**Background**
We are a specialist maker of survey drones and sell through dealers to crop advisers and large farms. They need a multispectral mapping quadcopter that flies a grid over a field, photographs it in several bands and records the sunlight at the same time. One person drives it to the field, flies several batteries and packs up.

**Goals**
- 900 mm across the motors, with the 20-inch folding propellers that dealers stock.
- Payload up to 0.8 kg under the centre. The usual camera is 87 × 59 × 45 mm, with four M3 threads on 60 × 35 mm.
- Hover for 33 minutes with that camera, on about 480 W from a 22.2 V pack.
- Full thrust at least 1.8 times the weight with full payload.
- A clear view of 45° by 45° below every lens.
- Light sensor (49 × 60 mm) above everything else. Satellite receiver with compass (68 mm across) at least 50 mm above the battery.

**Constraints**
- At most 6 kg ready to fly with the usual camera.
- Lands at 0.5 m/s with some sideways drift, on stubble. Camera at least 100 mm above the ground.
- Packs into a vehicle tray 850 × 850 mm and 400 mm high. Unfolding, folding and changing the battery need no tools.
- Works outdoors and survives a light shower.
- The 2.4 GHz antennas hang upright in flight, below the airframe.
- 100 aircraft a year. This is a premium product: reliability and repair count for more than the last saving, but tooling must suit the volume.

We have a general workshop with machining, assembly and an electronics bench. Regular suppliers do sheet metal, moulding, casting, printing, composites, circuit boards, springs and finishing.

## Design

**Lift and energy first**

Four rotors on a 900 mm diagonal stand 636 mm apart. The stocked propeller opens to 513 mm, so neighbouring discs clear by 123 mm. Each disc starts 193 mm from the centre, which leaves a body about 187 mm in radius at its corners. The downwash then misses the body and meets only the arms, with their pods and legs.

At 5 kg each rotor carries about 12 N. I estimate 0.27 N m at 3,300 rpm for that. Thrust grows with speed squared, so 5,100 rpm gives 12 × (5,100/3,300)² ≈ 28.7 N at about 0.65 N m, and I count on 28 N. The motor is therefore rated at 0.4 N m and peaks at 0.8 N m. At 280 rpm/V and 22.2 V it would run to 6,200 rpm unloaded, so 5,100 is within reach without a gearbox.

Thirty-three minutes at 480 W is 264 Wh. A 16 Ah pack holds 355 Wh, so the flight uses 74% of it. The pack weighs 1.8 kg and measures 190 × 75 × 65 mm, which makes it the largest thing to place.

**Where the battery goes**

The body has 39 mm between its plates, too little for a 65 mm pack. Hung below, the pack would lower the camera by at least its own 65 mm, from 132 mm above the ground to under 70 mm, and miss the 100 mm. Longer legs would fix that but lengthen the lever of every drifting landing. So the pack rides on the deck, in a canopy 95 mm wide and 86 mm high. It is strapped to a sled that slides in from one end. Two thumb screws hold the door. Their tips must back out 4.2 mm at 0.5 mm pitch, about nine turns each, which is slow but needs no tool.

A bridge over the canopy carries the receiver 59 mm above the pack. An 8 mm mast of 7075 beside it lifts the light sensor to 470 mm above the ground, the highest point. A push of 27 N there, square to one side, nearly tips the aircraft, so I size the mast for it. That push puts 27 × 107 = 2.9 N m on the mast's 6 mm lower spigot, or 136 MPa. 7075-T6 yields at about 500, which leaves room for the sharp shoulder too.

**Arms: fixed, and bolted through**

Folding arms would pack smaller, but each would add a joint in the stiffest path of the aircraft. With fixed arms and the blades folded inward, the aircraft is about 730 mm square, so the tray doesn't call for folding arms.

The arms are bought carbon tubes, 16 mm outside and 14 mm inside. Landing governs, not thrust. I take 100 N on one foot, twice the aircraft's weight, and 50 N of drift before the foot slides. For 5 kg at 0.5 m/s that supposes rotors still carrying the weight and about 12.5 mm of springy give, still to be worked out. With the drift dragging the foot outward, that makes at the outer bolt hole 100 × 205 + 50 × 224 ≈ 32 N m, or about 260 MPa in the drilled section, counting neither the holes' notch effect nor any help from the clamp. The layup must be worked out with that notch, and the drilled tube tested.

Bolts beside the tube would need a clamp about 29 mm wide, but the hull's opening is only 24.4 mm at the corners. I put two M3 bolts through the tube instead, 20 mm apart on its centre line, in milled 6061 saddles 22 mm wide. A dowel in the lower saddle stops and keys the tube. The upper saddle is tapped, so the deck comes off with the arms still fast. A printed guide in the tube keeps the power wires off the bolts.

The two plates are 2 mm phenolic laminate, routed. It insulates, which suits a power board standing 20 mm above it. The hull between them, the canopy, the pods and most brackets are PA12 printed in powder, since 100 sets a year would not repay moulds of that size.

**Motors and their pods**

I build each motor round a bought stator and magnet ring, with a turned base and bell. This lets me set the propeller's seat and the pod's pilot to suit, at the price of balancing every bell in house. Two 696 bearings share one bore, so both seats come from one chucking. The stator and ring may run 0.11 mm off centre in a 0.25 mm gap, so post, spigot and shaft have close tolerances.

A nylon motor seat would trap the speed controller's heat. The pod's lid is therefore aluminium: the motor bolts on top, and the controller presses against its underside through a thermal pad. Metal sleeves carry the screws' preload past the nylon.

**Legs that lock themselves**

A friction hinge has to hold 50 N × 201 mm = 10 N m. With friction of 0.2 on two faces at a 4 mm radius, that needs over 6 kN of clamping, far beyond an M3 screw. I use a positive lock instead. A spring throws a 7.73 mm spigot on the leg's knuckle into a 7.8 mm bore in the fork, 12 mm above the pivot. The user pulls the leg out 4.5 mm and swings it 88° inward. The drift load puts about 820 N on 3.2 mm of spigot, or 33 MPa. The knuckle is anodised 7075 and the fork milled 6061. The price is play: 0.17 mm of clearance in bore, slot and pivot, over 12 mm, becomes nearly 3 mm at the foot.

**Looking down, and talking down**

The camera hangs on four ball dampers of 1.8 N/mm each. With about 0.2 kg on them that is 30 Hz, well under the 55 Hz of the hovering rotors. Full payload at full thrust pulls at most 18 N and stretches them 2.5 mm, inside the 4 mm that the safety pins allow.

The antennas hang on friction pivots and fold up when packed. The left one decides the view. Its lower end is 53 mm from the nearest lens in one direction and 105 mm below it, or 26.6° off the vertical against the 22.5° required. The antennas end 28 mm above the ground, so tall stubble will touch them. Their pivots give way in the folding direction only. Pushes from other sides stay open: stalks and forks must be worked out for them, or the antennas raised.

**Wires, assembly and service**

The pack feeds a power board with a 30 A fuse for each arm. The controllers are limited to 21 A each, 84 A in all, on a 90 A connector. Two power wires and a signal pair run through each tube. The receiver's and light sensor's leads run down in clips behind the canopy's side pillars, with loops inside the body that let the deck rise more than 100 mm while still plugged in.

Each arm is built complete on the bench, with pod, motor and leg, then slid along its lower saddle to the key and clamped. The bridge and canopy go on the deck, and the deck closes the body with eight lock nuts. Camera, battery and propellers come last.

**Against the brief**

- 900 mm across the motors, 20-inch folding propellers: met.
- Payload 0.8 kg: not yet met. It fills the dampers' 4 × 0.2 kg before the camera plate is counted, so the heaviest cameras need stronger ones. Hover then needs about 0.30 N m against 0.4 rated.
- Usual camera's threads: met, the plate is drilled 60 × 35 mm.
- 33 minutes on 480 W: the pack suffices, at 74%. The 480 W isn't shown: the shafts take 4 × 0.27 × 346 = 373 W, so motors and controllers must reach about 80%; to be tested in flight.
- Thrust 1.8 times weight: 112 N against 55 N at full payload is 2.0; to be tested.
- Clear view of 45° by 45°: met, 26.6° to the nearest obstacle against 22.5°, and still 24° from the rim of the lens.
- Camera 100 mm above ground: met, 132 mm.
- Light sensor highest: met. Receiver 50 mm above the battery: met, 59 mm. The sensor's tray overhangs the receiver's rim by 9.5 mm and hides some sky, so reception is to be tested.
- Mass under 6 kg: 5.0 kg estimated; to be weighed.
- Landing with drift: the pressure in the lock's bore is low, 33 MPa against a yield of about 275; the tube, the knuckle and the 6 mm leg rod (50 × 180 = 9.0 N m, about 420 MPa) are to be tested.
- Tray: met in size, about 730 mm square and 339 mm high with legs and antennas folded. The camera is then lowest, so a cradle must carry the aircraft by its body; it isn't in the model yet.
- No tools for folding or the battery: met, with slow door screws.
- Antennas upright below the airframe: met, but stubble pushing them across their folding direction stays open.
- Light shower: seals, drains and coated speed controllers are there; to be tested, and I claim no rating.
- Repair: once the deck is off, an arm unplugs and comes off with two bolts, but its pod is glued to the tube, so the two are replaced together. Reliability isn't shown and needs an endurance run.
- Cost: not costed. The motors and milled forks are where I expect it to gather.

design.py (build123d, millimetres) builds the pieces and their assembly, and ends with product, the parts list, where each made piece names the folder of its shop programs. Its other words: bodies: what moves as one, the first standing still; joins: how the copies of a body hold; joints: a tree, each at 0 in the pose drawn; after: joints that move first; holds_by: the pair that keeps a setting, or hand, or load; lifted: off the floor for this move; flexible: thin and springy; stops: copies that meet at the end of a range; springs: their two ends; cables: drawn only; order: each copy with the way it comes from, and how far; show: about six seconds of the product at work; comes_out: pulls right out; yearly: how many are made in a year; spec: the ratings, loads, sizes and flows of such a product; drives: what moves each axis; tools: tool points with their payload; balances: it walks, flies, swims or balances; tolerances: datums, sizes and fits that matter, by piece. Part 1 of 4:

FILE: design.py
"""Multispectral mapping quadcopter: 900 mm across the motors, 20 inch folding propellers."""
import functools
from math import cos, radians, sin, sqrt, tan

from build123d import *


# Layout. Rotors 1 to 4: far right, near right, near left, far left.
MOTOR_R = 450
ARMS = (45, 315, 225, 135)
HANDS = (1, -1, 1, -1)  # 1 turns anticlockwise, seen from above
HEADINGS = (179.5, 107, 17.5, 320.5)  # where the folded blades point
BODY_Z, BODY_H = 203, 43
DECK_Z = BODY_Z + BODY_H
ARM_Z = BODY_Z + BODY_H / 2

# M3 throughout
M3, M3_CORE, M3_CLEAR, M3_BORE, M3_SINK = 3, 2.5, 3.4, 6, 6.8
LEAD_IN = 0.3
INSERT_D, INSERT_L, INSERT_HOLE_L = 4, 5, 6.5
WASHER_T, LOCK_NUT_H = 0.5, 4
DISC_D, DISC_BORE, DISC_T, ROOT_SPRING_H, PIVOT_SPRING_H, SPRING_BITE = 10, 5.2, 0.25, 0.7, 1.4, 0.1  # DIN 2093 C10
THRUST_T = 1
LIMITER_D, LIMITER_L, LIMITER_FLANGE_D, LIMITER_FLANGE_T = 4.6, 4, 7, 0.6  # metal sleeves take the screws' preload past the nylon

PLATE_T, PLATE_R, RIM, PLATE_PLAY = 2, 2, 1.7, 0.2
FLOOR_Z, CEILING_Z = BODY_Z + PLATE_T, DECK_Z - PLATE_T
CORNER_R, CORNER_W = 181, 33
WAIST, END_Y = 93, 122.5
END_KINK, END_SWEEP = (52, 119.5), (88, 125.5)
DECK_NOTCH, DECK_END = (84, 108.5), 117.5
WALL, LEDGE_W, LEDGE_T = 2, 2.6, 2.5
COLLAR_D, COLLAR_L, COLLAR_BORE = 18.5, 6, 16.5
SEAL_W, SEAL_T, SEAL_GAP = 2, 1, 0.7
HULL_SCREWS = [(87, 0), (-87, 0), (0, 116), (0, -116)]
VENT, VENT_AT = (4, 36), [(x, y) for x in (-76, 76) for y in (-32, 32)]
LEAD_D, LEAD_SLOT, LEAD_SLOT_Y = 2.4, (6, 12), -4.5  # a 9 x 4 plug passes every slot on the roof leads' way
SERVICE_HOLE, SERVICE_AT, SERVICE_H = 12, (35, 105), 14
CAMERA_SLOT, CAMERA_SLOT_AT = (8, 32), (52.5, -10)
COAX_HOLE, COAX_D, COAX_AT = 6.5, 2, [(46, -108.5), (-49, -70.5)]
POWER_D, POWER_T, POWER_TURN_R, COMB, COMB_NOTCH_Z = 3.4, 4.4, 102, (14, 3, 25), 21.8
SIGNAL_D, SIGNAL_T, SIGNAL_RISE = 1.6, 3.9, 4

# Arms and their root clamps
TUBE_D, TUBE_BORE, TUBE_FROM, TUBE_L = 16, 14, 137, 280
CLAMP_R, BOLT_PITCH, BOLT_L = 157, 20, 50
CLAMP_L, CLAMP_W, CLAMP_EDGE, CLAMP_GAP = 36, 22, 2, 1
CLAMP_H = (CEILING_Z - FLOOR_Z - CLAMP_GAP) / 2
CLAMP_POCKET, CLAMP_POCKET_R, CLAMP_THREAD = (12, 17, 9), 3.5, 7
GUIDE_D, GUIDE_L, GUIDE_FLANGE_D, GUIDE_FLANGE_T, GUIDE_PLAY = 13.8, 35, 15.6, 1.5, 0.3
DOWEL_D, DOWEL_SEAT_D, DOWEL_HOLE_D = 2.5, 2.48, 2.6
DOWEL_X, DOWEL_PROUD, DOWEL_L, KEY_L, KEY_NOTCH_W = 15, 1.5, 6, 16, 2.55  # the inner dowel is also the tube's key and end stop
CLAMP_HOLES = [(-BOLT_PITCH / 2, 0), (BOLT_PITCH / 2, 0)]
CLAMP_DOWELS = [(-DOWEL_X, 0), (DOWEL_X, 0)]
BOLT_RS = [CLAMP_R + x for x, _ in CLAMP_HOLES]
KEY_X = CLAMP_R - DOWEL_X - TUBE_FROM

# Pods
POD_D, POD_WALL, POD_FLOOR, POD_Z, SEAM_Z = 61, 1.8, 2, 212, 232
POD_LEDGE_R, POD_NECK_X, POD_POST_D, WIRE_SLOT, WIRE_Z = 26, -18.5, 11, (13, 7), 223
SLEEVE_D, SLEEVE_BORE, SLEEVE_FROM, SPLIT_TO = 20, TUBE_D + 0.2, 353, 398
LUG_RS, LUG_T, LUG_D, LUG_H, LOWER_LUG_H = (362, 391), 12.2, 7.6, LIMITER_L, 9.5
PIN_R, PIN_D, PIN_L = 394, 2, 4
PIN_SEAT_D = PIN_D - 0.03  # reamed under size: the nylon grips an ISO 2338 m6 pin, warm too
PIN_SLOT = (3, 2.05)  # in the tube: the pod stops on the tube's end, and its pin only keys it
SEAT_Z = 235  # the motors' mounting face, and the origin of their pieces
LID_D, LID_WALL, LID_H, LID_FLOOR = 62, 2, 11.5, 5.5
LID_SPIGOT_D, LID_RECESS, LID_WELL_D, LID_WELL_DEPTH = 57, 1.6, 13, 4.4
LID_SCREW_R, LID_SCREW_ANGLES = 24, (45, 135, 225, 315)
PHASE_X, PHASE_HOLE, PHASE_BORE, GROMMET_LIP = 23.7, 6.4, 4.2, 1
LID_DRAIN_R, LID_DRAIN_ANGLES = 24, (90, 270)
ESC, ESC_PAD_T, CUSHION, CUSHION_T, FENCE = (30, 14, 8), 1, (28, 14), 10, (24, 1.5, 13)

# Motors, heights above the mounting face
BELL_D, BELL_TOP, SPOKES, SPOKE_W = 55.6, 29, 6, 4.5
WINDOW_R, WINDOW_NOSE_R, WINDOW_CORNER_R, RIM_NOTCH_W, RIM_NOTCH_Z = 24.8, 7.5, 1.8, 17, 21.5
BELL_ROOF_Z, BELL_HUB_D = 23.5, 20
BALANCE_D, BALANCE_DEPTH, BALANCE_R, BALANCE_ANGLES = 1.6, 5, 8.2, (-33, 0, 33, 147, 180, 213)
BELL_UNDER, BELL_SPIGOT_Z, BELL_RECESS_D, BELL_BOSS_D = 20.7, 18, 50.6, 8.5
BEARING_BORE, BEARING_D, BEARING_W, BEARING_SPLIT = 6, 15, 5, (8.9, 9.4)  # 696
PILOT_D, PILOT_H, FLANGE_D, FLANGE_T, MOTOR_PCD = 18, 1.5, 38, 5, 30
SHOULDER_D, POST_D, POST_H, LIP_T, LIP_D = 22, 19, 20, 1, 12.5
LOWER_BEARING_Z, UPPER_BEARING_Z = -PILOT_H, POST_H - LIP_T - BEARING_W
SPACER_D, SPACER_L = BEARING_D - 0.1, UPPER_BEARING_Z - LOWER_BEARING_Z - BEARING_W
STATOR_D, STATOR_Z, STATOR_H, TEETH, TOOTH_W, YOKE_D = 50, 9, 8, 24, 2.5, 29
COIL_RS, COIL_WS, COIL_RISE = (15.5, 23.4), (3.7, 5.2), 2.3
RING_Z, RING_TOP, RING_BORE, MAGNETS, AIR_GAP = 7.5, 20, 53.2, 28, 0.25
SHAFT_END, SHAFT_HEAD_D, SHAFT_HEAD_H = -4, 7, 1.5
SHIM_D, SHIM_T, CLIP_GROOVE_D, CLIP_D, CLIP_T, END_PLAY = 8.5, 0.5, 5, 11, 0.7, 0.05
CLIP_GROOVE_W = CLIP_T + END_PLAY  # the shim is chosen, 0.3 to 0.8 thick, to leave this end play
CLIP_Z = LOWER_BEARING_Z - SHIM_T - CLIP_GROOVE_W
SLIP, PRESS, BOND = 0.04, 0.03, 0.05  # on the diameter
BELL_SPIGOT_D, BELL_BOSS_Z, SHAFT_SEAT_Z = RING_BORE - BOND, POST_H - LIP_T, POST_H

# Propellers, bought as balanced sets: 513 mm open, 175 mm pitch
BLADE_PIVOT, BLADE_L, TOE_IN = 21.5, 235, 2
ROOT_W, ROOT_T, ROOT_L = 14, 4.5, 8
PAD_W, PAD_L, TIP_CUT, TRAILING_LAND = 10, 34, (13, 5.5), 0.8
PAD_CORE_FROM, PAD_WALL = 10.5, 2.4
# Span, leading edge, trailing edge, height of the leading edge, twist, thickness, how far it is an aerofoil
BLADE_FLARE = [(6, 6.8, -6.8, 0, 0, 4.2, 0), (12, 8.2, -8, 0, 4, 4.1, 0.2), (19, 9.6, -11.2, 0.1, 11, 3.9, 0.5),
               (26, 10.4, -15.5, 0.2, 16, 3.7, 0.8), (33, 11.2, -20.5, 0.3, 18, 3.6, 1), (40, 11.6, -27, 0.4, 18.5, 3.5, 1)]
BLADE_SPAN = [BLADE_FLARE[-1], (79, 12.6, -21.5, 0.6, 15, 3, 1), (118, 13.2, -16.8, 0.3, 11.5, 2.6, 1),
              (157, 13.4, -12.8, -0.4, 9, 2.2, 1), (196, 12.8, -9.5, -1.4, 7, 1.8, 1), (BLADE_L, 11.5, -7, -2.6, 6, 1.5, 1)]
HUB_Z = SEAT_Z + BELL_TOP
HUB_W, HUB_FLOOR, HUB_SCREW_Y, HUB_SCREW_Z = 14, 4.5, 6, 5.5
HUB_H = HUB_FLOOR + ROOT_SPRING_H + ROOT_T + THRUST_T
HUB_POST = BLADE_PIVOT - ROOT_W / 2 / cos(radians(TOE_IN)) - HUB_W / 2 * tan(radians(TOE_IN))
CAP_L, CAP_T, CAP_NOSE, CAP_R, CAP_RECESS, CAP_BORE_DEPTH = 55, 3.5, (5, 3.5), 4, (10, 32, 0.8), 1.5
ROOT_POST_D, ROOT_POST_HEAD_D, ROOT_POST_PILOT = 5, 7, 1
HUB_FLUTE, HUB_FLUTES, HUB_FLUTE_PITCH = (0.8, 1.4), 8, 3
HUB_RECESS, CAP_BORE_D = SHAFT_HEAD_H + 0.5, 6.2
HUB_HOLES, PIVOT_HOLES = [(0, -HUB_SCREW_Y), (0, HUB_SCREW_Y)], [(0, -BLADE_PIVOT), (0, BLADE_PIVOT)]

# Folding legs and antennas
KNUCKLE_D, KNUCKLE_T, KNUCKLE_BARREL, KNUCKLE_L, KNUCKLE_TIP_D = 12, 8, 7, 22, 7.8
ROD_D, SOCKET_D, SOCKET_L = 6, 6.1, 15
FORK_W, FORK_SLOT_W, FORK_EDGE_R, FORK_FILLET_R = 16.6, 8.1, 3.5, 2
FORK_FOOT_Z, FORK_FOOT_XS, FORK_TOP_XS = -6.5, (-6.5, 13), (-13.5, 17.5)
PIVOT_BORE, PIVOT_SLEEVE_D, PIVOT_SLEEVE_L, PIVOT_WASHER_D, PIVOT_WASHER_T = 5, 4.95, 16.8, 12, 0.8
PIVOT_COLLAR_D, PIVOT_COLLAR_SEAT, PIVOT_COLLAR_L = 10.45, 10.5, (PIVOT_SLEEVE_L - KNUCKLE_T) / 2 - PIVOT_SPRING_H
LEG_R, LEG_Z, LEG_FOLD = 372, 201.5, 88
LEG_LOCK = 4.5  # a leg is pulled this far out of its fork, against a spring, before it can fold
LOCK_BORE, LOCK_SPIGOT_D, LOCK_CONE_ZS, LOCK_TOP, LOCK_LEAD_IN = 7.8, 7.73, (2.5, 7.5), 14.4, 0.6  # the cone runs out above the slot's end
LOCK_POCKET_XS, LOCK_POCKET_Z, LOCK_POCKET_R, STOW_LEDGE_Z = (-3.4, 10.6), 10.6, 3.3, 4.5
LOCK_RELIEF_X, LOCK_RELIEF_Z = -5.5, LOCK_CONE_ZS[1] + 0.3  # room in the fork for the knuckle's cone
FOLD_STOP_Z = (KNUCKLE_D / 2 + LOCK_RELIEF_X * cos(radians(LEG_FOLD))) / sin(radians(LEG_FOLD))
LOCK_SPRING_D, LOCK_SPRING_WIRE, LOCK_SPRING_COILS, LOCK_SPRING_FREE, LOCK_SPRING_L = 5.2, 0.5, 5, 13, 9.9  # 3.3 N home, 8 N pulled
PLUNGER_D, PLUNGER_T, PLUNGER_STEM_D, PLUNGER_L, PLUNGER_BORE = 5.3, 1, 3.9, 4.5, 5.4
LOCK_SPRING_Z = PIVOT_SLEEVE_D / 2 + PLUNGER_T
FOOT_D, FOOT_L, SOLE, FOOT_GRIP = 8.6, 16, 2, 0.4
ROD_L = LEG_Z - SOLE - (KNUCKLE_L - SOCKET_L)
ANTENNA_AT, ANTENNA_TURNS, ANTENNA_DROP, ANTENNA_FOLD = [(63, -101), (-63, -63)], (0, -90), 8.5, 80
ANTENNA_Z = BODY_Z - ANTENNA_DROP
ANTENNA, ANTENNA_TOP, ANTENNA_LEAD_X = (30.5, 6, 116), 48.5, 8.5
ANTENNA_STEP = (1.2, 26)
STALK, BAND_AT, BAND_H, HOLDER_WALL = 8.5, 74, 9, 1.8
STALK_PIN_L = 55
ANTENNA_Y = -(STALK + ANTENNA[1]) / 2 - 0.25
ANTENNA_SCREWS = [(11, -4.2), (11, 4.2)]

# Canopy and battery door
CANOPY_W, CANOPY_H, CANOPY_FOOT, SHOULDER_H = 95, 86, 122, 15.5
MOUTH_Y, TAIL_Y, NOSE_Y, CAP_DEPTH, BULGE, CAP_PROUD = -99, 102, -113, 14, 4, 0.7
CANOPY_SCREWS = [(x, y) for x in (-54, 54) for y in (-75, 10, 85)]
FRAME_YS, FRAME_DEPTH, BRIDGE_PAD_W = (-60, 15, 80), 3, 12
LATCH_Y, LATCH_Z, LATCH_BOSS_D, LATCH_X, LATCH_TIP_X, STUD_L = -92, 26, 11, 59.5, 41, 32
KNOB_D, KNOB_T, KNOB_STEM_D, KNOB_L, KNOB_EDGE, KNOB_THREAD = 12, 4.5, 5.5, 11.5, 0.8, 5.5
LATCH_COLLAR_D, LATCH_COLLAR_L = 4.5, LATCH_TIP_X + STUD_L - KNOB_THREAD - LATCH_X
BATTERY, BATTERY_EDGE_R, BATTERY_Y, BATTERY_PLAY = (75, 190, 65), 4, 2.5, 1  # the sled takes packs up to 77 x 195 x 69
RAIL_X, RAIL_H, RAIL_FROM, RAIL_RAMP, RAIL_FLARE, RAIL_PLAY = 41, 4.5, -85.5, 15, 3.7, 0.5
SLED_END, SLED_NOSE, KERB_H, SLED_WINDOW = 100, (2.5, 12), 8, (26, 150)
HANDLE_XS, HANDLE_Y, HANDLE_H, HANDLE_T = (-35, 1), -111, 16, 2.5
STRAP_W, STRAP_T, STRAP_YS = 20, 1.5, (-45, 50)
PAD_SIZE, PAD_X, FOAM_T, PAD_SQUEEZE = (18, 180), 27, 3, 0.8
BUFFER, BUFFER_T, BUFFER_SQUEEZE = (26, 14), 4, 1
BUFFER_AT, BUFFER_Y = (sum(HANDLE_XS) / 2, RAIL_H + HANDLE_H / 2), HANDLE_Y - BUFFER_T + BUFFER_SQUEEZE
BATTERY_Z = DECK_Z + RAIL_H + WALL + FOAM_T - PAD_SQUEEZE
GASKET, GASKET_T, GASKET_GRIP = (26.5, 16), 1.5, 0.95

# Bridge, receiver, mast and light sensor, heights above the canopy's roof, but the tray's and the sensor's above the mast's top
ROOF_Z = DECK_Z + CANOPY_H
BRIDGE_Y, BRIDGE_W, BRIDGE_D, BRIDGE_EAVE, BRIDGE_RIDGE = -20, 114, 16, 16.5, 31
BRIDGE_SCREWS = [(x, y) for x in (-38, 38) for y in (-4.3, 4.3)]
CUP_D, CUP_Z, CUP_BAND_Z, CUP_TOP = 81, 45, 52, 61.5
PUCK_D, PUCK_BASE_D, PUCK_H, PUCK_SCREW_Y = 68, 56, 16, 20
PUCK_Z = CUP_Z + WALL
CUP_DRAIN_D, CUP_DRAIN_R, CUP_DRAIN_ANGLES = 3, 27.5, (0, 65, 200, 295)
CLIP, CLIP_MOUTH, CLIP_ZS, LEAD_Y = (5.4, 3.8, 4), 1.9, (46, 76), BRIDGE_D / 2 + 1.5  # the leads lie on the bridge's far face
MAST_X, MAST_D, MAST_L, MAST_SPIGOT_D, MAST_SPIGOT_L = 52, 7.94, 68.5, 6, 15
MAST_GROOVE_W, MAST_GROOVE_DEPTH, MAST_GROOVE_ZS = 3.175, 2.5, (7, 51)  # the lead is bedded in it with silicone
TRAY, TRAY_Z, CONE_D, CONE_H = (55, 67, 9), 34, 44, 19
SENSOR, SENSOR_BASE_H, SENSOR_Z, SENSOR_SCREW_Y = (49, 60, 14.5), 6.5, 38.5, 27
SENSOR_BEVEL, SENSOR_SIDE_TILT, FACET_TILT, FACET_AT, SENSOR_LAMP_AT = 3, 25, 28, (18.5, 24, 12), (-14.5, 22)
SENSOR_LEAD_AT, TRAY_DRAIN_D, TRAY_DRAIN_AT = (21.5, 17), 2.5, (23.5, 29.5)
MAST_TOP_Z = ROOF_Z + BRIDGE_EAVE + MAST_L

# Inside the body, and under it
SWITCH_AT, SWITCH_HOLE, GUARD_T = (-48, -120.5, 235), 6.2, 1
SWITCH_LUG_PITCH = 4.5
BOARD, BOARD_AT, BOARD_R, STANDOFF_L = (86, 58, 1.6), (0, -83), 3, 20
BOARD_HOLES = [(x, y) for x in (-38, 38) for y in (-24, 24)]
BOARD_TOP_Z = FLOOR_Z + STANDOFF_L + BOARD[2]
XT90, XT90_AT, XT90_PITCH, XT90_HOLE, PLUG_H = (21, 10.5, 21), (17, -21.5), 11, 5, 24
XT30, XT30_X, XT30_YS, XT30_PITCH, XT30_HOLE = (22, 10.2, 5.2), 36, (11, -5, -5, 11), 5, 1.9
XT30_LEG_AT, XT30_LEG_HOLE = (5, 5.5), 1
SIGNAL_SOCKET, SIGNAL_AT = (11, 4.5, 6), [(-10, 24.5), (17, 24.5)]  # JST GH
# Hollow ball dampers: ball, wall, head, neck, bore. They put the autopilot at 28 Hz and the camera at 30 Hz; the rotors hover at 55 Hz
SOFT_DAMPER, FIRM_DAMPER, DAMPER_H, DAMPER_BARB = (14, 0.5, 8, 5.5, 3), (16, 1, 11, 8, 4), 12, 2
AUTOPILOT, AUTOPILOT_DAMPERS = (44, 85, 12.4), [(x, y) for x in (-30, 30) for y in (-42, 42)]
AUTOPILOT_Z, PLUG_RISE = FLOOR_Z + DAMPER_H + PLATE_T, 1.6
SIGNAL_PORTS, POWER_PORT, RADIO_PORT = [(15, 34), (15, -34), (-15, -34), (-15, 34)], (-3, -38), (0, 36)
SIDE_PORTS, SIDE_PORT_Z = [(-1, -16.5), (-1, -30), (1, -10), (1, 29)], 7  # receiver, arming switch, camera trigger, service socket
RADIO, RADIO_Y, RADIO_SCREW_X = (78, 30, 15), 80, 30
CAMERA, LENS_BOSS_H, LENS_D, LENS_PITCH = (87, 59, 35), 10.4, 11, 13
LENSES = [(0, 0)] + [(x * LENS_PITCH, y * LENS_PITCH) for x in (-1, 1) for y in (-1, 1)]
CAMERA_SCREWS = [(x, y) for x in (-30, 30) for y in (-17.5, 17.5)]
MOUNT_SCREWS, MOUNT_POST_H = [(x, y) for x in (-20, 20) for y in (-33.5, 33.5)], 10
CAMERA_DAMPERS = [(x, y) for x in (-34, 34) for y in (-41, 41)]
KEEPER_D, KEEPER_SHANK, KEEPER_T, KEEPER_L, KEEPER_SLACK = 10, 3, 1, 28, 4
KEEPER_GROOVE_D, KEEPER_TIP_D, KEEPER_TIP_L = 2.85, 2, 2.5  # the closed ring stretches over the pin's pointed end
CAMERA_PORT_YS, CAMERA_PORT_Z = (-20, -10, 0), -17  # power, trigger, light sensor
MOUNT_Z = BODY_Z - MOUNT_POST_H - PLATE_T
CAMERA_Z = MOUNT_Z - DAMPER_H - PLATE_T

UP = (Align.CENTER, Align.CENTER, Align.MIN)
DOWN = (Align.CENTER, Align.CENTER, Align.MAX)


def on_arm(angle, r, t=0, z=0):
    """The point r along an arm, t to its left and z above the floor."""
    a = radians(angle)
    return (r * cos(a) - t * sin(a), r * sin(a) + t * cos(a), z)


def polar(r, angles):
    return [on_arm(a, r)[:2] for a in angles]


def raised(points, z):
    return [(x, y, z) for x, y in points]


BOLTS = [on_arm(a, r)[:2] for a in ARMS for r in BOLT_RS]
DOWELS = [on_arm(a, CLAMP_R + x)[:2] for a in ARMS for x, _ in CLAMP_DOWELS]
LEAD_SLOTS = [(-MAST_X, LEAD_SLOT_Y), (MAST_X, LEAD_SLOT_Y)]
BALANCE_HOLES = polar(BALANCE_R, BALANCE_ANGLES)
MOTOR_SCREWS = polar(MOTOR_PCD / 2, (45, 135, 225, 315))
LID_SCREWS = polar(LID_SCREW_R, LID_SCREW_ANGLES)
STANDOFFS = [(BOARD_AT[0] + x, BOARD_AT[1] + y) for x, y in BOARD_HOLES]
BATTERY_SOCKET_AT = (BOARD_AT[0] + XT90_AT[0], BOARD_AT[1] + XT90_AT[1])
LID_DRAINS = polar(LID_DRAIN_R, LID_DRAIN_ANGLES)
RADIO_SCREWS = [(-RADIO_SCREW_X, RADIO_Y), (RADIO_SCREW_X, RADIO_Y)]
FORK_SCREWS = [(x + on_arm(a, u, v)[0], y + on_arm(a, u, v)[1]) for (x, y), a in zip(ANTENNA_AT, ANTENNA_TURNS) for u, v in ANTENNA_SCREWS]
SIDES = tuple(1 if cos(radians(a)) > 0 else -1 for a in ARMS)


def half_section(points):
    """A closed outline of (radius, height) points, to be revolved about Z."""
    with BuildSketch(Plane.XZ) as section:
        Polygon(*points, align=None)
    return section.sketch


# ---------------------------------------------------------------- Body

def hull_outline(inset=0, deck=False):
    """The body in plan: four corner faces, concave sides, and ends that swell under the canopy."""
    side = on_arm(45, CORNER_R - inset, inset - CORNER_W / 2)[:2]
    end = side[::-1]
    with BuildSketch() as plan:
        with BuildLine():
            for s in (1, -1):
                ThreePointArc((s * side[0], -s * side[1]), (s * (WAIST - inset), 0), (s * side[0], s * side[1]))
                for m in (1, -1):
                    Line((m * side[0], s * side[1]), (m * end[0], s * end[1]))
                    if deck:
                        Line((m * end[0], s * end[1]), (m * DECK_NOTCH[0], s * (DECK_NOTCH[1] + RIM - inset)))
                    else:
                        ThreePointArc((m * end[0], s * end[1]), (m * END_SWEEP[0], s * (END_SWEEP[1] - inset)), (m * END_KINK[0], s * (END_KINK[1] - inset)))
                (x, y), crown = ((DECK_NOTCH[0], DECK_NOTCH[1] + RIM), DECK_END + RIM) if deck else (END_KINK, END_Y)
                ThreePointArc((-x, s * (y - inset)), (0, s * (crown - inset)), (x, s * (y - inset)))
        make_face()
    return plan.sketch


def plate_outline(deck, inset=RIM):
    with BuildSketch() as plan:
        add(hull_outline(inset, deck))
        fillet([v for v in plan.vertices() if abs(v.X) > END_KINK[0] + 1], PLATE_R)
    return plan.sketch


def top_plate_windows():
    with BuildSketch() as windows:
        with Locations(*LEAD_SLOTS):
            SlotOverall(LEAD_SLOT[1], LEAD_SLOT[0], rotation=90)
        with Locations(BATTERY_SOCKET_AT):
            RectangleRounded(XT90[0] + 2, XT90[1] + 2, PLATE_R)
    return windows.sketch


def bottom_plate_windows():
    with BuildSketch() as windows:
        with Locations(*VENT_AT):
            SlotOverall(VENT[1], VENT[0], rotation=90)
        with Locations(CAMERA_SLOT_AT):
            SlotOverall(CAMERA_SLOT[1], CAMERA_SLOT[0], rotation=90)
    return windows.sketch


TOP_HOLES = {M3_CLEAR: BOLTS + CANOPY_SCREWS}
BOTTOM_HOLES = {DOWEL_HOLE_D: DOWELS, M3_CLEAR: BOLTS + HULL_SCREWS + MOUNT_SCREWS + STANDOFFS + RADIO_SCREWS + FORK_SCREWS,
                SOFT_DAMPER[3]: AUTOPILOT_DAMPERS, COAX_HOLE: COAX_AT, SERVICE_HOLE: [SERVICE_AT]}


def plate(outline, windows, holes):
    with BuildPart() as part:
        with BuildSketch():
            add(outline)
            add(windows, mode=Mode.SUBTRACT)
        extrude(amount=PLATE_T)
        for d, points in holes.items():
            with Locations(*points):
                Hole(d / 2)
    return part.part


def make_top_plate():
    return plate(plate_outline(True), top_plate_windows(), TOP_HOLES)


def make_bottom_plate():
    return plate(plate_outline(False), bottom_plate_windows(), BOTTOM_HOLES)


def make_hull():
    """The maroon ring between the plates, with a rebate for each."""
    x, y, z = SWITCH_AT[0], SWITCH_AT[1], SWITCH_AT[2] - BODY_Z
    with BuildPart() as hull:
        extrude(hull_outline(), BODY_H, dir=(0, 0, 1))
        extrude(plate_outline(False, RIM - PLATE_PLAY), PLATE_T, dir=(0, 0, 1), mode=Mode.SUBTRACT)
        extrude(hull_outline(RIM + LEDGE_W), PLATE_T + LEDGE_T, dir=(0, 0, 1), mode=Mode.SUBTRACT)
        extrude(Pos(Z=PLATE_T + LEDGE_T) * hull_outline(WALL), BODY_H - 2 * (PLATE_T + LEDGE_T), dir=(0, 0, 1), mode=Mode.SUBTRACT)
        extrude(Pos(Z=BODY_H) * hull_outline(RIM + LEDGE_W, True), PLATE_T + LEDGE_T, dir=(0, 0, -1), mode=Mode.SUBTRACT)
        extrude(Pos(Z=BODY_H) * plate_outline(True, RIM - PLATE_PLAY), PLATE_T + SEAL_GAP, dir=(0, 0, -1), mode=Mode.SUBTRACT)
        with Locations(*raised(HULL_SCREWS, PLATE_T)):
            Cylinder(5, INSERT_HOLE_L + WALL, align=UP)
            Cylinder(INSERT_D / 2, INSERT_HOLE_L, align=UP, mode=Mode.SUBTRACT)
        for angle in ARMS:
            with Locations(Plane(on_arm(angle, CORNER_R, 0, BODY_H / 2), z_dir=on_arm(angle, 1))):
                Cylinder(COLLAR_D / 2, COLLAR_L, align=UP)
                Cylinder(COLLAR_BORE / 2, 2 * COLLAR_L, mode=Mode.SUBTRACT)
        # A flat seat for the arming switch
        with Locations((x - 1, y + WALL / 2, z)):
            Box(25, WALL, 16)
        with Locations((x - 1, y - 1, z), (x, y + WALL + 1, z - 1.5)):
            Box(24, 2, 15, mode=Mode.SUBTRACT)
        with Locations(Plane((x, y, z), z_dir=(0, -1, 0))):
            Hole(SWITCH_HOLE / 2, 2 * WALL)
    return hull.part


def make_deck_seal():
    """Foam tape on the hull's upper ledge, as thick as it is sold."""
    with BuildPart() as seal:
        with BuildSketch():
            add(plate_outline(True, RIM + PLATE_PLAY))
            add(hull_outline(RIM + PLATE_PLAY + SEAL_W, True), mode=Mode.SUBTRACT)
        extrude(amount=SEAL_T)
    return seal.part


def arm_clamp(thread):
    """Half of a root clamp, lying on its plate; the tube runs along X."""
    with BuildPart() as clamp:
        with BuildSketch():
            RectangleRounded(CLAMP_L, CLAMP_W, CLAMP_EDGE)
        extrude(amount=CLAMP_H)
        with Locations((0, 0, CLAMP_H + CLAMP_GAP / 2)):
            Cylinder(TUBE_D / 2, CLAMP_L, rotation=(0, 90, 0), mode=Mode.SUBTRACT)
        with BuildSketch():
            RectangleRounded(*CLAMP_POCKET[:2], CLAMP_POCKET_R)
        extrude(amount=CLAMP_POCKET[2], mode=Mode.SUBTRACT)
        with Locations(*raised(CLAMP_HOLES, CLAMP_H)):
            Hole(M3 / 2)
            Hole(M3_CLEAR / 2, CLAMP_H - thread)
    return clamp.part


def make_lower_clamp():
    """Two dowels locate it on the bottom plate."""
    with BuildPart() as clamp:
        add(arm_clamp(0))
        with Locations(*CLAMP_DOWELS):
            Hole(DOWEL_SEAT_D / 2)
    return clamp.part


def make_upper_clamp():
    """Tapped, so that the arms stay fast when the deck is off."""
    return arm_clamp(CLAMP_THREAD)


def make_cable_comb():
    """Holds a far arm's two power wires half way along the body."""
    notches = [(s * POWER_T * sin(radians(45)), COMB_NOTCH_Z) for s in (1, -1)]
    with BuildPart() as comb:
        Box(COMB[0], COMB[0], WALL, align=UP)
        Box(*COMB, align=UP)
        with BuildSketch(Plane.XZ):
            with Locations(*notches):
                Circle(POWER_D / 2 + 0.1)
                Rectangle(POWER_D - 0.6, COMB[2], align=(Align.CENTER, Align.MIN))
        extrude(amount=COMB[1], both=True, mode=Mode.SUBTRACT)
    return comb.part


def key_notch(width):
    """In plan: from the tube's root end to the clamp's key."""
    with BuildSketch() as notch:
        with Locations(((DOWEL_D - width) / 2, 0)):
            SlotCenterToCenter(2 * KEY_X, width)
    return notch.sketch


def make_arm_tube():
    """Its supplier mills the root's notch and the slot for the pod's pin in one holding, so that both lie in one plane."""
    with BuildPart() as tube:
        with BuildSketch(Plane.YZ):
            Circle(TUBE_D / 2)
            Circle(TUBE_BORE / 2, mode=Mode.SUBTRACT)
        extrude(amount=TUBE_L)
        with Locations(*[(r - TUBE_FROM, 0) for r in BOLT_RS]):
            Hole(M3_CLEAR / 2)
        extrude(key_notch(KEY_NOTCH_W), -TUBE_D, mode=Mode.SUBTRACT)
        with BuildSketch():
            with Locations((PIN_R - TUBE_FROM, 0)):
                SlotOverall(*PIN_SLOT)
        extrude(amount=TUBE_D, mode=Mode.SUBTRACT)
    return tube.part


def make_wire_guide():
    """A plug in the tube's root: its web takes both bolts, and the wires pass in grooves beside it."""
    ways = [(POWER_T, 0, POWER_D), (-POWER_T, 0, POWER_D), (SIGNAL_T, SIGNAL_RISE, SIGNAL_D)]
    with BuildPart() as guide:
        with BuildSketch(Plane.YZ):
            Circle(GUIDE_D / 2)
            for t, z, d in ways:
                SlotCenterPoint((2 * t, z), (t, z), d + GUIDE_PLAY, mode=Mode.SUBTRACT)
        extrude(amount=GUIDE_L)
        with BuildSketch(Plane.YZ):
            Circle(GUIDE_FLANGE_D / 2)
            for t, z, d in ways:
                with Locations((t, z)):
                    Circle((d + GUIDE_PLAY) / 2, mode=Mode.SUBTRACT)
        extrude(amount=-GUIDE_FLANGE_T)
        with Locations(*[(r - TUBE_FROM, 0) for r in BOLT_RS]):
            Hole(M3_CLEAR / 2)
        key_top = FLOOR_Z - DOWEL_PROUD + KEY_L - ARM_Z
        extrude(Pos(GUIDE_PLAY, 0, key_top + GUIDE_PLAY) * key_notch(DOWEL_D + GUIDE_PLAY), -TUBE_D, mode=Mode.SUBTRACT)
    return guide.part


def make_switch_guard():
    """A tab washer under the arming switch's nut, with a finger guard beside the lever."""
    with BuildPart() as guard:
        with BuildSketch() as washer:
            Polygon((-12, -6.5), (3, -6.5), (10, -1), (10, 3), (3, 7), (-12, 7), align=None)
            fillet(washer.vertices(), 1.5)
            Circle(SWITCH_HOLE / 2, mode=Mode.SUBTRACT)
        extrude(amount=GUARD_T)
        with BuildSketch(Plane.XY.offset(GUARD_T)):
            with Locations((-8.7, 0.5)):
                RectangleRounded(6.4, 11.5, 1.5)
        extrude(amount=10)
        with BuildSketch(Plane.XY.offset(GUARD_T + 10)):
            with Locations((-8.7, -0.5)):
                SlotOverall(6.5, 2.4, rotation=90)
        extrude(amount=-3, mode=Mode.SUBTRACT)
        with Locations((7.3, 1, GUARD_T)):
            Cylinder(1.3, 1.5, align=UP)
    return guard.part


# ---------------------------------------------------------------- Pods and motors

def lug_plan(origin_r):
    """The four lugs by which pod and leg fork are screwed together round the tube."""
    with BuildSketch() as lugs:
        with Locations(*[(r - origin_r, 0) for r in LUG_RS]):
            SlotCenterToCenter(2 * LUG_T, LUG_D, rotation=90)
    return lugs.sketch


def pod_room():
    """The hollow in a pod. The lid lies on a ledge all round, on four posts that grow from the wall, and on the block behind the neck."""
    r, floor, seat = POD_D / 2 - POD_WALL, POD_Z + POD_FLOOR - ARM_Z, SEAT_Z - LID_FLOOR - ARM_Z
    under = seat - WALL
    with BuildPart() as room:
        revolve(half_section([(0, floor), (r, floor), (r, under - r + POD_LEDGE_R), (POD_LEDGE_R, under), (POD_LEDGE_R, seat), (r, seat), (r, SLEEVE_D), (0, SLEEVE_D)]), Axis.Z)
        with BuildSketch(Plane.XY.offset(floor)):
            with Locations(*LID_SCREWS):
                Circle(POD_POST_D / 2)
            with Locations((POD_NECK_X, 0)):
                Rectangle(POD_D / 2, POD_D, align=(Align.MAX, Align.CENTER))
        extrude(amount=seat - floor, mode=Mode.SUBTRACT)
        # Two fences keep the speed controller in its place, and the grommet's lip has room
        with Locations(*[(0, s * (ESC[1] / 2 + 0.3 + FENCE[1] / 2), floor) for s in (1, -1)]):
            Box(*FENCE, align=UP, mode=Mode.SUBTRACT)
        with Locations((PHASE_X, 0, floor)):
            Cylinder(PHASE_HOLE / 2 + GROMMET_LIP + 0.4, seat - floor, align=UP)
    return room.part


def make_pod():
    """The cup under a motor, and its sleeve, which is pinned and bonded to the tube; origin where motor and tube axes cross."""
    low, seam, mouth, split = POD_Z - ARM_Z, SEAM_Z - ARM_Z, SLEEVE_FROM - MOTOR_R, SPLIT_TO - MOTOR_R
    tube_end, wall_x, seat = TUBE_FROM + TUBE_L - MOTOR_R, 3 - POD_D / 2, SEAT_Z - LID_FLOOR - ARM_Z
    room = pod_room()
    with BuildPart() as pod:
        with Locations((0, 0, low)):
            Cylinder(POD_D / 2, seam - low, align=UP)
        fillet(pod.edges().sort_by(Axis.Z)[0], 2)
        with BuildSketch():
            with BuildLine():
                Polyline((wall_x - 10, SLEEVE_D / 2), (mouth, SLEEVE_D / 2), (mouth, 0), (wall_x, 0), (wall_x, SLEEVE_D / 2 + 2))
                TangentArc((wall_x - 10, SLEEVE_D / 2), (wall_x, SLEEVE_D / 2 + 2), tangent=(1, 0))
            make_face()
        revolve(axis=Axis.X)
        with BuildSketch():
            with Locations(((split + wall_x) / 2, 0)):
                Rectangle(wall_x - split, SLEEVE_D + 2.4)
        extrude(amount=1, both=True)
        extrude(lug_plan(MOTOR_R), LUG_H)
        with Locations((split, 0, 0)):
            Box(split - mouth + 1, 2 * SLEEVE_D, SLEEVE_D, align=(Align.MAX, Align.CENTER, Align.MAX), mode=Mode.SUBTRACT)
        with Locations((0, 0, seam - 0.3)):
            Cylinder(LID_D / 2 + 0.25, SLEEVE_D, align=UP, mode=Mode.SUBTRACT)
        add(room, mode=Mode.SUBTRACT)
        with Locations(Plane.YZ.offset(mouth)):
            Cylinder(SLEEVE_BORE / 2, tube_end - mouth, align=UP, mode=Mode.SUBTRACT)
            Cone(SLEEVE_BORE / 2 + 0.5, SLEEVE_BORE / 2, 0.5, align=UP, mode=Mode.SUBTRACT)
        with BuildSketch(Plane.YZ.offset(tube_end)):
            with Locations((0, WIRE_Z - ARM_Z)):
                SlotOverall(*WIRE_SLOT)
        extrude(amount=POD_NECK_X - tube_end, mode=Mode.SUBTRACT)
        with Locations(*[(r - MOTOR_R, t, LUG_H) for r in LUG_RS for t in (-LUG_T, LUG_T)]):
            Cylinder(LIMITER_FLANGE_D / 2 + 0.2, SLEEVE_D, align=UP, mode=Mode.SUBTRACT)
            Hole(LIMITER_D / 2, LUG_H)
        with Locations((PIN_R - MOTOR_R, 0, SLEEVE_D / 2)):
            Hole(PIN_SEAT_D / 2, PIN_L)
        # The lid's screws, and drains
        with Locations(*raised(LID_SCREWS, low)):
            Cylinder(LIMITER_FLANGE_D / 2 + 0.3, seat - LIMITER_L - low, align=UP, mode=Mode.SUBTRACT)
            Hole(LIMITER_D / 2)
        with Locations(*raised(LID_DRAINS, low + POD_FLOOR)):
            Hole(1.5, POD_FLOOR)
    return pod.part


def make_controller_cushion():
    """Squeezed by a third, it presses the speed controller to the lid."""
    return foam(CUSHION, CUSHION_T)


LID_UNDERSIDE = [(LID_SPIGOT_D / 2 - 0.4, -LID_FLOOR), (LID_SPIGOT_D / 2, 0.4 - LID_FLOOR), (LID_SPIGOT_D / 2, SEAM_Z - SEAT_Z), (LID_D / 2 - 0.5, SEAM_Z - SEAT_Z), (LID_D / 2, SEAM_Z - SEAT_Z + 0.5)]
LID_RIM = [(LID_D / 2 - 0.5, LID_H), (LID_D / 2, LID_H - 0.5)]
LID_INSIDE = [(LID_D / 2 - LID_WALL + 0.3, LID_H), (LID_D / 2 - LID_WALL, LID_H - 0.3), (LID_D / 2 - LID_WALL, 0), (PILOT_D / 2 + 0.4, 0), (PILOT_D / 2, -0.4), (PILOT_D / 2, -LID_RECESS), (LID_WELL_D / 2, -LID_RECESS)]


def make_pod_lid():
    """The motor's seat and spray rim; the speed controller gives its heat to the underside."""
    with BuildPart() as lid:
        revolve(half_section([(0, -LID_FLOOR), *LID_UNDERSIDE, *LID_RIM[::-1], *LID_INSIDE, (LID_WELL_D / 2, -LID_WELL_DEPTH), (0, -LID_WELL_DEPTH)]), Axis.Z)
        with Locations(*[Location((x, y, -LID_FLOOR), (180, 0, 0)) for x, y in MOTOR_SCREWS]):
            CounterSinkHole(M3_CLEAR / 2, M3_SINK / 2, LID_FLOOR, 90)
        with Locations(*LID_SCREWS):
            Hole(M3 / 2, LID_FLOOR)
        with Locations((PHASE_X, 0)):
            Hole(PHASE_HOLE / 2, LID_FLOOR)
        with Locations(*LID_DRAINS):
            Hole(M3_CORE / 2, LID_FLOOR)
    return lid.part


BASE_PILOT = [((PILOT_D - SLIP) / 2 - 0.3, -PILOT_H), ((PILOT_D - SLIP) / 2, 0.3 - PILOT_H), ((PILOT_D - SLIP) / 2, 0), (FLANGE_D / 2, 0), (FLANGE_D / 2, FLANGE_T)]
BASE_POST = [((POST_D - BOND) / 2 - 0.5, POST_H), ((POST_D - BOND) / 2, POST_H - 0.5), ((POST_D - BOND) / 2, STATOR_Z), (SHOULDER_D / 2, STATOR_Z), (SHOULDER_D / 2, FLANGE_T)]
BASE_BORE = [(BEARING_D / 2 + 0.3, -PILOT_H), (BEARING_D / 2, 0.3 - PILOT_H), (BEARING_D / 2, POST_H - LIP_T), (LIP_D / 2, POST_H - LIP_T)]


def make_motor_base():
    """Carries the stator outside, and both bearings in one bore; the lip takes the thrust."""
    with BuildPart() as base:
        revolve(half_section([*BASE_PILOT, *BASE_POST[::-1], (LIP_D / 2, POST_H), *BASE_BORE[::-1]]), Axis.Z)
        with Locations(*MOTOR_SCREWS):
            Hole(M3 / 2)
    return base.part


def ring(outside, bore, height):
    with BuildPart() as part:
        with BuildSketch():
            Circle(outside / 2)
            Circle(bore / 2, mode=Mode.SUBTRACT)
        extrude(amount=height)
    return part.part


def sleeve(outside, bore, length):
    with BuildPart() as part:
        add(ring(outside, bore, length))
        chamfer(part.edges().filter_by(GeomType.CIRCLE).group_by(SortBy.RADIUS)[-1], LEAD_IN)
    return part.part


def make_bearing_spacer():
    return sleeve(SPACER_D, LIP_D, SPACER_L)


def bell_window():
    """One of the arched windows between the spokes, lying on X."""
    half = radians(180 / SPOKES)
    apex = SPOKE_W / 2 / sin(half)
    with BuildSketch() as window:
        Polygon((apex, 0), (apex + BELL_D, -BELL_D * tan(half)), (apex + BELL_D, BELL_D * tan(half)), align=None)
        fillet(window.vertices().sort_by(Axis.X)[0], WINDOW_NOSE_R)
        Circle(WINDOW_R, mode=Mode.INTERSECT)
        fillet([v for v in window.vertices() if abs(Vector(v).length - WINDOW_R) < 0.01 and abs(v.Y) > 1], WINDOW_CORNER_R)
    return window.sketch


BELL_ROOF = [(BELL_HUB_D / 2, BELL_TOP), (BELL_HUB_D / 2, BELL_ROOF_Z + 1), (BELL_HUB_D / 2 + 1, BELL_ROOF_Z), (BELL_D / 2 - 1, BELL_ROOF_Z), (BELL_D / 2, BELL_ROOF_Z - 1), (BELL_D / 2, RING_TOP)]


def make_motor_bell():
    """With its ring and shaft it is balanced to ISO 21940 G6.3 at 5,100 rpm, 0.7 g mm, by weighted epoxy in the hub's small holes and under the rim."""
    spigot = BELL_SPIGOT_D / 2
    with BuildPart() as bell:
        revolve(half_section([(BEARING_BORE / 2, BELL_TOP - 0.4), (BEARING_BORE / 2 + 0.4, BELL_TOP), *BELL_ROOF, (spigot, RING_TOP), (spigot, BELL_SPIGOT_Z + LEAD_IN), (spigot - LEAD_IN, BELL_SPIGOT_Z),
                              (BELL_RECESS_D / 2, BELL_SPIGOT_Z), (BELL_RECESS_D / 2, BELL_UNDER), (BELL_BOSS_D / 2, BELL_UNDER), (BELL_BOSS_D / 2, BELL_BOSS_Z), (BEARING_BORE / 2, BELL_BOSS_Z)]), Axis.Z)
        with BuildSketch():
            with PolarLocations(0, SPOKES):
                add(bell_window())
        extrude(amount=BELL_TOP, mode=Mode.SUBTRACT)
        # The rim is taken down between the spokes, whose ends stand up as lugs
        with BuildSketch(Plane.XY.offset(RIM_NOTCH_Z)):
            with PolarLocations(WINDOW_R + 1, SPOKES):
                Rectangle(8, RIM_NOTCH_W)
        extrude(amount=BELL_TOP, mode=Mode.SUBTRACT)
        with Locations(*HUB_HOLES):
            Hole(M3 / 2)
        with Locations(*raised(BALANCE_HOLES, BELL_TOP)):
            Hole(BALANCE_D / 2, BALANCE_DEPTH)
    return bell.part


def make_motor_shaft():
    """Its head keeps the bell on and centres the propeller hub."""
    r, seat, head = BEARING_BORE / 2, (BEARING_BORE + PRESS) / 2, (SHAFT_HEAD_D - SLIP) / 2
    groove_top, top = CLIP_Z + CLIP_GROOVE_W, BELL_TOP + SHAFT_HEAD_H
    with BuildPart() as shaft:
        revolve(half_section([(0, SHAFT_END), (r - LEAD_IN, SHAFT_END), (r, SHAFT_END + LEAD_IN), (r, CLIP_Z), (CLIP_GROOVE_D / 2, CLIP_Z), (CLIP_GROOVE_D / 2, groove_top), (r, groove_top),
                              (r, SHAFT_SEAT_Z), (seat, SHAFT_SEAT_Z), (seat, BELL_TOP), (head, BELL_TOP), (head, top - LEAD_IN), (head - LEAD_IN, top), (0, top)]), Axis.Z)
    return shaft.part


def make_stator():
    with BuildPart() as stator:
        with BuildSketch(Plane.XY.offset(STATOR_Z)):
            Circle(STATOR_D / 2)
            Circle(COIL_RS[1] + 0.3, mode=Mode.SUBTRACT)
            with PolarLocations(STATOR_D / 2, TEETH, 180 / TEETH):
                Rectangle(4, 1.4, mode=Mode.SUBTRACT)
            with PolarLocations((YOKE_D + STATOR_D) / 4 - 0.5, TEETH):
                Rectangle((STATOR_D - YOKE_D) / 2, TOOTH_W)
            Circle(YOKE_D / 2)
            Circle(POST_D / 2, mode=Mode.SUBTRACT)
        extrude(amount=STATOR_H)
    return stator.part

def make_winding():
    """A coil on each tooth, and the ring of wires that links them."""
    middle = STATOR_Z + STATOR_H / 2
    with BuildPart() as coil:
        for r, w in zip(COIL_RS, COIL_WS):
            with BuildSketch(Plane.YZ.offset(r)):
                with Locations((0, middle)):
                    SlotOverall(STATOR_H + 2 * COIL_RISE, w, rotation=90)
        loft()
        with Locations((0, 0, middle)):
            Box(STATOR_D, TOOTH_W, STATOR_H, mode=Mode.SUBTRACT)
    with BuildPart() as winding:
        with PolarLocations(0, TEETH):
            add(coil.part)
        with Locations((0, 0, STATOR_Z - 1.5)):
            add(ring(2 * COIL_RS[0] + 2, YOKE_D - 2, 1))
    return winding.part


def make_magnet_ring():
    with BuildPart() as rotor:
        with Locations((0, 0, RING_Z)):
            add(ring(BELL_D, RING_BORE, RING_TOP - RING_Z))
        with BuildSketch(Plane.XY.offset(STATOR_Z - 0.5)):
            with PolarLocations(STATOR_D / 2 + AIR_GAP, MAGNETS):
                Rectangle(1.6, 4.6, align=(Align.MIN, Align.CENTER))
        extrude(amount=STATOR_H + 1)
    return rotor.part


# ---------------------------------------------------------------- Propellers

def blade_section(span, lead, trail, rise, twist, thick, foil):
    """The blade's outline across X: oval at the root, a cambered aerofoil further out."""
    chord, sides = lead - trail, []
    for side in (1, -1):
        share, points = 0.5 + side * 0.2 * foil, []
        for k in range(9):
            u = (1 - cos(radians(k * 22.5))) / 2
            shape = (1 - foil) * 2 * sqrt(u * (1 - u)) + foil * 2.6 * sqrt(u) * (1 - u)
            half = shape * share * (thick - TRAILING_LAND / 2) + sqrt(u) * TRAILING_LAND / 2
            points.append(Vector(span, lead - u * chord, rise - u * chord * tan(radians(twist)) + side * half))
        sides.append(points)
    skin = sides[0][::-1] + sides[1][1:]
    return Face(Wire([Edge.make_spline(skin, parameters=list(range(len(skin)))), Edge.make_line(skin[-1], skin[0])]))


def under_chord(span, lead, trail, rise, twist, *_):
    """What lies below a section's chord line."""
    edge = [Vector(span, y, rise - (lead - y) * tan(radians(twist))) for y in (ROOT_W, -ROOT_W)]
    return Face(Wire.make_polygon([*edge, Vector(span, -ROOT_W, -20), Vector(span, ROOT_W, -20)]))


def pad_core():
    """The hollow under the root's raised pad."""
    with BuildPart() as core:
        with BuildSketch(Plane.XY.offset(ROOT_T / 2 - PAD_WALL)):
            with Locations(((PAD_CORE_FROM + PAD_L - PAD_WALL) / 2, 0)):
                SlotOverall(PAD_L - PAD_WALL - PAD_CORE_FROM, PAD_W - 2 * PAD_WALL)
        extrude(amount=-9, taper=-3)
    return core.part


@functools.cache
def make_blade_ccw():
    """Origin on the pivot, span along X."""
    lead = BLADE_SPAN[-1][1]
    with BuildPart() as pad:
        with BuildSketch(Plane.XY.offset(ROOT_T / 2)):
            with Locations(((PAD_L + ROOT_L) / 2, 0)):
                SlotOverall(PAD_L - ROOT_L, PAD_W)
            with Locations((ROOT_L + 2, 0)):
                Rectangle(6, PAD_W)
        extrude(amount=-9, taper=-5)
        loft([under_chord(*row) for row in BLADE_FLARE], ruled=True, mode=Mode.SUBTRACT)
    with BuildPart() as blade:
        loft([blade_section(*row) for row in BLADE_FLARE])
        loft([blade_section(*row) for row in BLADE_SPAN])
        add(pad.part)
        add(pad_core(), mode=Mode.SUBTRACT)
        with BuildSketch():
            Circle(ROOT_W / 2)
            Rectangle(ROOT_L, ROOT_W, align=(Align.MIN, Align.CENTER))
        extrude(amount=ROOT_T / 2, both=True)
        with BuildSketch():
            Polygon((BLADE_L - 2 * TIP_CUT[0], lead + TIP_CUT[1]), (BLADE_L + TIP_CUT[0], lead - 2 * TIP_CUT[1]), (BLADE_L + TIP_CUT[0], lead + TIP_CUT[1]), align=None)
        extrude(amount=10, both=True, mode=Mode.SUBTRACT)
        Hole(ROOT_POST_D / 2 + 0.1)
    return blade.part


def make_blade_cw():
    with BuildPart() as blade:
        add(make_blade_ccw())
        mirror(about=Plane.XZ, mode=Mode.REPLACE)
    return blade.part


def make_propeller_hub():
    """The bar lies along Y; its centre post stops the blades at both ends of their swing."""
    with BuildPart() as hub:
        with BuildSketch():
            SlotCenterToCenter(2 * BLADE_PIVOT, HUB_W, rotation=90)
        extrude(amount=HUB_FLOOR)
        Box(HUB_W, 2 * HUB_POST, HUB_H, align=UP)
        Cylinder(SHAFT_HEAD_D / 2, HUB_RECESS, align=UP, mode=Mode.SUBTRACT)
        Cone(SHAFT_HEAD_D / 2 + LEAD_IN, SHAFT_HEAD_D / 2, LEAD_IN, align=UP, mode=Mode.SUBTRACT)
        with Locations(*raised(HUB_HOLES, HUB_H)):
            CounterBoreHole(M3_CLEAR / 2, M3_BORE / 2, HUB_H - HUB_SCREW_Z)
        with Locations(*PIVOT_HOLES):
            Hole(ROOT_POST_D / 2)
            Cylinder(ROOT_POST_HEAD_D / 2, ROOT_POST_PILOT, align=UP, mode=Mode.SUBTRACT)
        with Locations((0, 0, HUB_FLOOR)):
            with GridLocations(HUB_W, HUB_FLUTE_PITCH, 2, HUB_FLUTES):
                Box(*HUB_FLUTE, HUB_H, align=UP, mode=Mode.SUBTRACT)
    return hub.part


def hub_plate_outline():
    x, y = HUB_W / 2, CAP_L / 2
    corners = [(x, y - CAP_NOSE[0]), (x - CAP_NOSE[1], y), (CAP_NOSE[1] - x, y), (-x, y - CAP_NOSE[0])]
    with BuildSketch() as outline:
        Polygon(*corners, *[(-u, -v) for u, v in corners], align=None)
        fillet(outline.vertices(), CAP_R)
    return outline.sketch


def make_hub_plate():
    with BuildPart() as cap:
        extrude(hub_plate_outline(), CAP_T)
        with BuildSketch(Plane.XY.offset(CAP_T)):
            RectangleRounded(*CAP_RECESS[:2], CAP_R)
        extrude(amount=-CAP_RECESS[2], mode=Mode.SUBTRACT)
        with Locations(*HUB_HOLES):
            Hole(M3_BORE / 2)
        with Locations(*raised(PIVOT_HOLES, CAP_T)):
            CounterBoreHole(M3_CLEAR / 2, CAP_BORE_D / 2, CAP_BORE_DEPTH)
        with Locations(*PIVOT_HOLES):
            Cylinder(ROOT_POST_D / 2, ROOT_POST_PILOT, align=UP, mode=Mode.SUBTRACT)
    return cap.part


def make_root_post():
    """A blade's pivot: headed under the hub, and piloted in hub and hub plate."""
    with BuildPart() as post:
        Cylinder(ROOT_POST_D / 2, HUB_H + ROOT_POST_PILOT, align=UP)
        Cylinder(ROOT_POST_HEAD_D / 2, ROOT_POST_PILOT, align=UP)
        with Locations((0, 0, HUB_H + ROOT_POST_PILOT)):
            Hole(M3 / 2, 8)
    return post.part


# ---------------------------------------------------------------- Legs and antennas

KNUCKLE_SHANK = [(KNUCKLE_D / 2, -KNUCKLE_BARREL), (KNUCKLE_TIP_D / 2, -KNUCKLE_L), (SOCKET_D / 2, -KNUCKLE_L), (SOCKET_D / 2, SOCKET_L - KNUCKLE_L)]
LOCK_SPIGOT = [(LOCK_SPIGOT_D / 2 - LOCK_LEAD_IN, LOCK_TOP), (LOCK_SPIGOT_D / 2, LOCK_TOP - LOCK_LEAD_IN), (LOCK_SPIGOT_D / 2, LOCK_CONE_ZS[1]), (KNUCKLE_D / 2, LOCK_CONE_ZS[0])]


def make_leg_knuckle():
    """Origin on the pivot, which lies along Y; the socket points down. A spring inside throws its spigot into the fork's bore."""
    seat = LOCK_SPRING_Z + LOCK_SPRING_L
    with BuildPart() as knuckle:
        revolve(half_section([(0, LOCK_TOP), *LOCK_SPIGOT, *KNUCKLE_SHANK, (PLUNGER_BORE / 2, SOCKET_L - KNUCKLE_L), (PLUNGER_BORE / 2, seat), (0, seat)]), Axis.Z)
        Box(2 * KNUCKLE_D, KNUCKLE_T, 3 * KNUCKLE_L, mode=Mode.INTERSECT)
        with BuildSketch(Plane.XZ):
            with Locations((0, LEG_LOCK / 2)):
                SlotCenterToCenter(LEG_LOCK, PIVOT_BORE, rotation=90)
        extrude(amount=KNUCKLE_T, both=True, mode=Mode.SUBTRACT)
    return knuckle.part


def make_lock_plunger():
    """The lock spring's foot, which stands on the pivot sleeve. A drift through the socket holds it up while the sleeve goes in."""
    with BuildPart() as plunger:
        Cylinder(PLUNGER_STEM_D / 2, PLUNGER_L, align=UP)
        chamfer(plunger.edges().sort_by(Axis.Z)[-1], LEAD_IN)
        Cylinder(PLUNGER_D / 2, PLUNGER_T, align=UP)
    return plunger.part


def make_lock_spring():
    return ring(LOCK_SPRING_D, LOCK_SPRING_D - 2 * LOCK_SPRING_WIRE, LOCK_SPRING_L)


def make_antenna_knuckle():
    """Origin on the pivot, which lies along Y; the socket points down."""
    r = KNUCKLE_D / 2
    with BuildPart() as knuckle:
        with BuildSketch(Plane.XZ):
            with BuildLine():
                CenterArc((0, 0), r, 0, 90)
                Polyline((r, 0), *KNUCKLE_SHANK, (0, SOCKET_L - KNUCKLE_L), (0, r))
            make_face()
        revolve(axis=Axis.Z)
        Box(2 * KNUCKLE_D, KNUCKLE_T, 3 * KNUCKLE_L, mode=Mode.INTERSECT)
        Cylinder(PIVOT_BORE / 2, 2 * KNUCKLE_T, rotation=(90, 0, 0), mode=Mode.SUBTRACT)
    return knuckle.part


def make_pivot_sleeve():
    return sleeve(PIVOT_SLEEVE_D, M3, PIVOT_SLEEVE_L)


def make_pivot_collar():
    """Follows an antenna's disc springs through the cheek; the pivot's screw draws it in and loads them."""
    return sleeve(PIVOT_COLLAR_D, PIVOT_BORE, PIVOT_COLLAR_L)


SADDLE_Z, SADDLE_XS = ARM_Z - LEG_Z, (SLEEVE_FROM - LEG_R, SPLIT_TO - LEG_R - 0.3)
FORK_LUGS = [(r - LEG_R, t) for r in LUG_RS for t in (-LUG_T, LUG_T)]


def saddle_plan():
    with BuildSketch() as plan:
        with Locations((sum(SADDLE_XS) / 2, 0)):
            Rectangle(SADDLE_XS[1] - SADDLE_XS[0], SLEEVE_D)
        add(lug_plan(LEG_R))
        fillet([v for v in plan.vertices() if abs(abs(v.Y) - SLEEVE_D / 2) < 0.01 and SADDLE_XS[0] + 1 < v.X < SADDLE_XS[1] - 1], FORK_FILLET_R)
    return plan.sketch


def cheek_outline():
    top = SADDLE_Z - LOWER_LUG_H
    with BuildSketch(Plane.XZ) as cheek:
        Polygon((FORK_TOP_XS[0], top), (FORK_FOOT_XS[0], FORK_FOOT_Z), (FORK_FOOT_XS[1], FORK_FOOT_Z), (FORK_TOP_XS[1], top), align=None)
        fillet(cheek.vertices().group_by(Axis.Y)[0], FORK_EDGE_R)
    return cheek.sketch


def lock_pocket(inboard=LOCK_POCKET_XS[0]):
    with BuildSketch() as pocket:
        with Locations(((inboard + LOCK_POCKET_XS[1]) / 2, 0)):
            RectangleRounded(LOCK_POCKET_XS[1] - inboard, FORK_SLOT_W, LOCK_POCKET_R)
    return pocket.sketch


def make_leg_fork():
    """A saddle under the tube, with the leg's two cheeks; origin on the leg's pivot."""
    with BuildPart() as fork:
        extrude(Pos(Z=SADDLE_Z) * saddle_plan(), LOWER_LUG_H, dir=(0, 0, -1))
        extrude(cheek_outline(), FORK_W / 2, both=True)
        # The slot's inboard roof stops the folded leg, and the outboard ledge keeps it folded; the spigot swings in the pocket between them
        with Locations((0, 0, STOW_LEDGE_Z)):
            Box(4 * SADDLE_Z, FORK_SLOT_W, SADDLE_Z, align=DOWN, mode=Mode.SUBTRACT)
        with Locations((0, 0, FOLD_STOP_Z)):
            Box(SADDLE_Z, FORK_SLOT_W, SADDLE_Z, align=(Align.MAX, Align.CENTER, Align.MAX), mode=Mode.SUBTRACT)
        extrude(lock_pocket(LOCK_RELIEF_X), LOCK_RELIEF_Z, mode=Mode.SUBTRACT)
        extrude(lock_pocket(), LOCK_POCKET_Z, mode=Mode.SUBTRACT)
        Cylinder(LOCK_BORE / 2, SADDLE_Z, align=UP, mode=Mode.SUBTRACT)
        Cylinder(PIVOT_BORE / 2, 2 * FORK_W, rotation=(90, 0, 0), mode=Mode.SUBTRACT)
        with Locations((0, 0, SADDLE_Z)):
            Cylinder(TUBE_D / 2, 4 * SADDLE_Z, rotation=(0, 90, 0), mode=Mode.SUBTRACT)
        with Locations(*raised(FORK_LUGS, SADDLE_Z)):
            Hole(M3 / 2, LOWER_LUG_H)
    return fork.part


def make_rod(length):
    with BuildPart() as rod:
        Cylinder(ROD_D / 2, length, align=DOWN)
    return rod.part


def make_foot():
    """Origin on the end of the rod."""
    with BuildPart() as foot:
        with Locations((0, 0, -SOLE)):
            Cylinder(FOOT_D / 2, FOOT_L, align=UP)
        fillet(foot.edges().sort_by(Axis.Z)[0], 3.5)
        Cylinder((ROD_D - FOOT_GRIP) / 2, FOOT_L, align=UP, mode=Mode.SUBTRACT)
    return foot.part
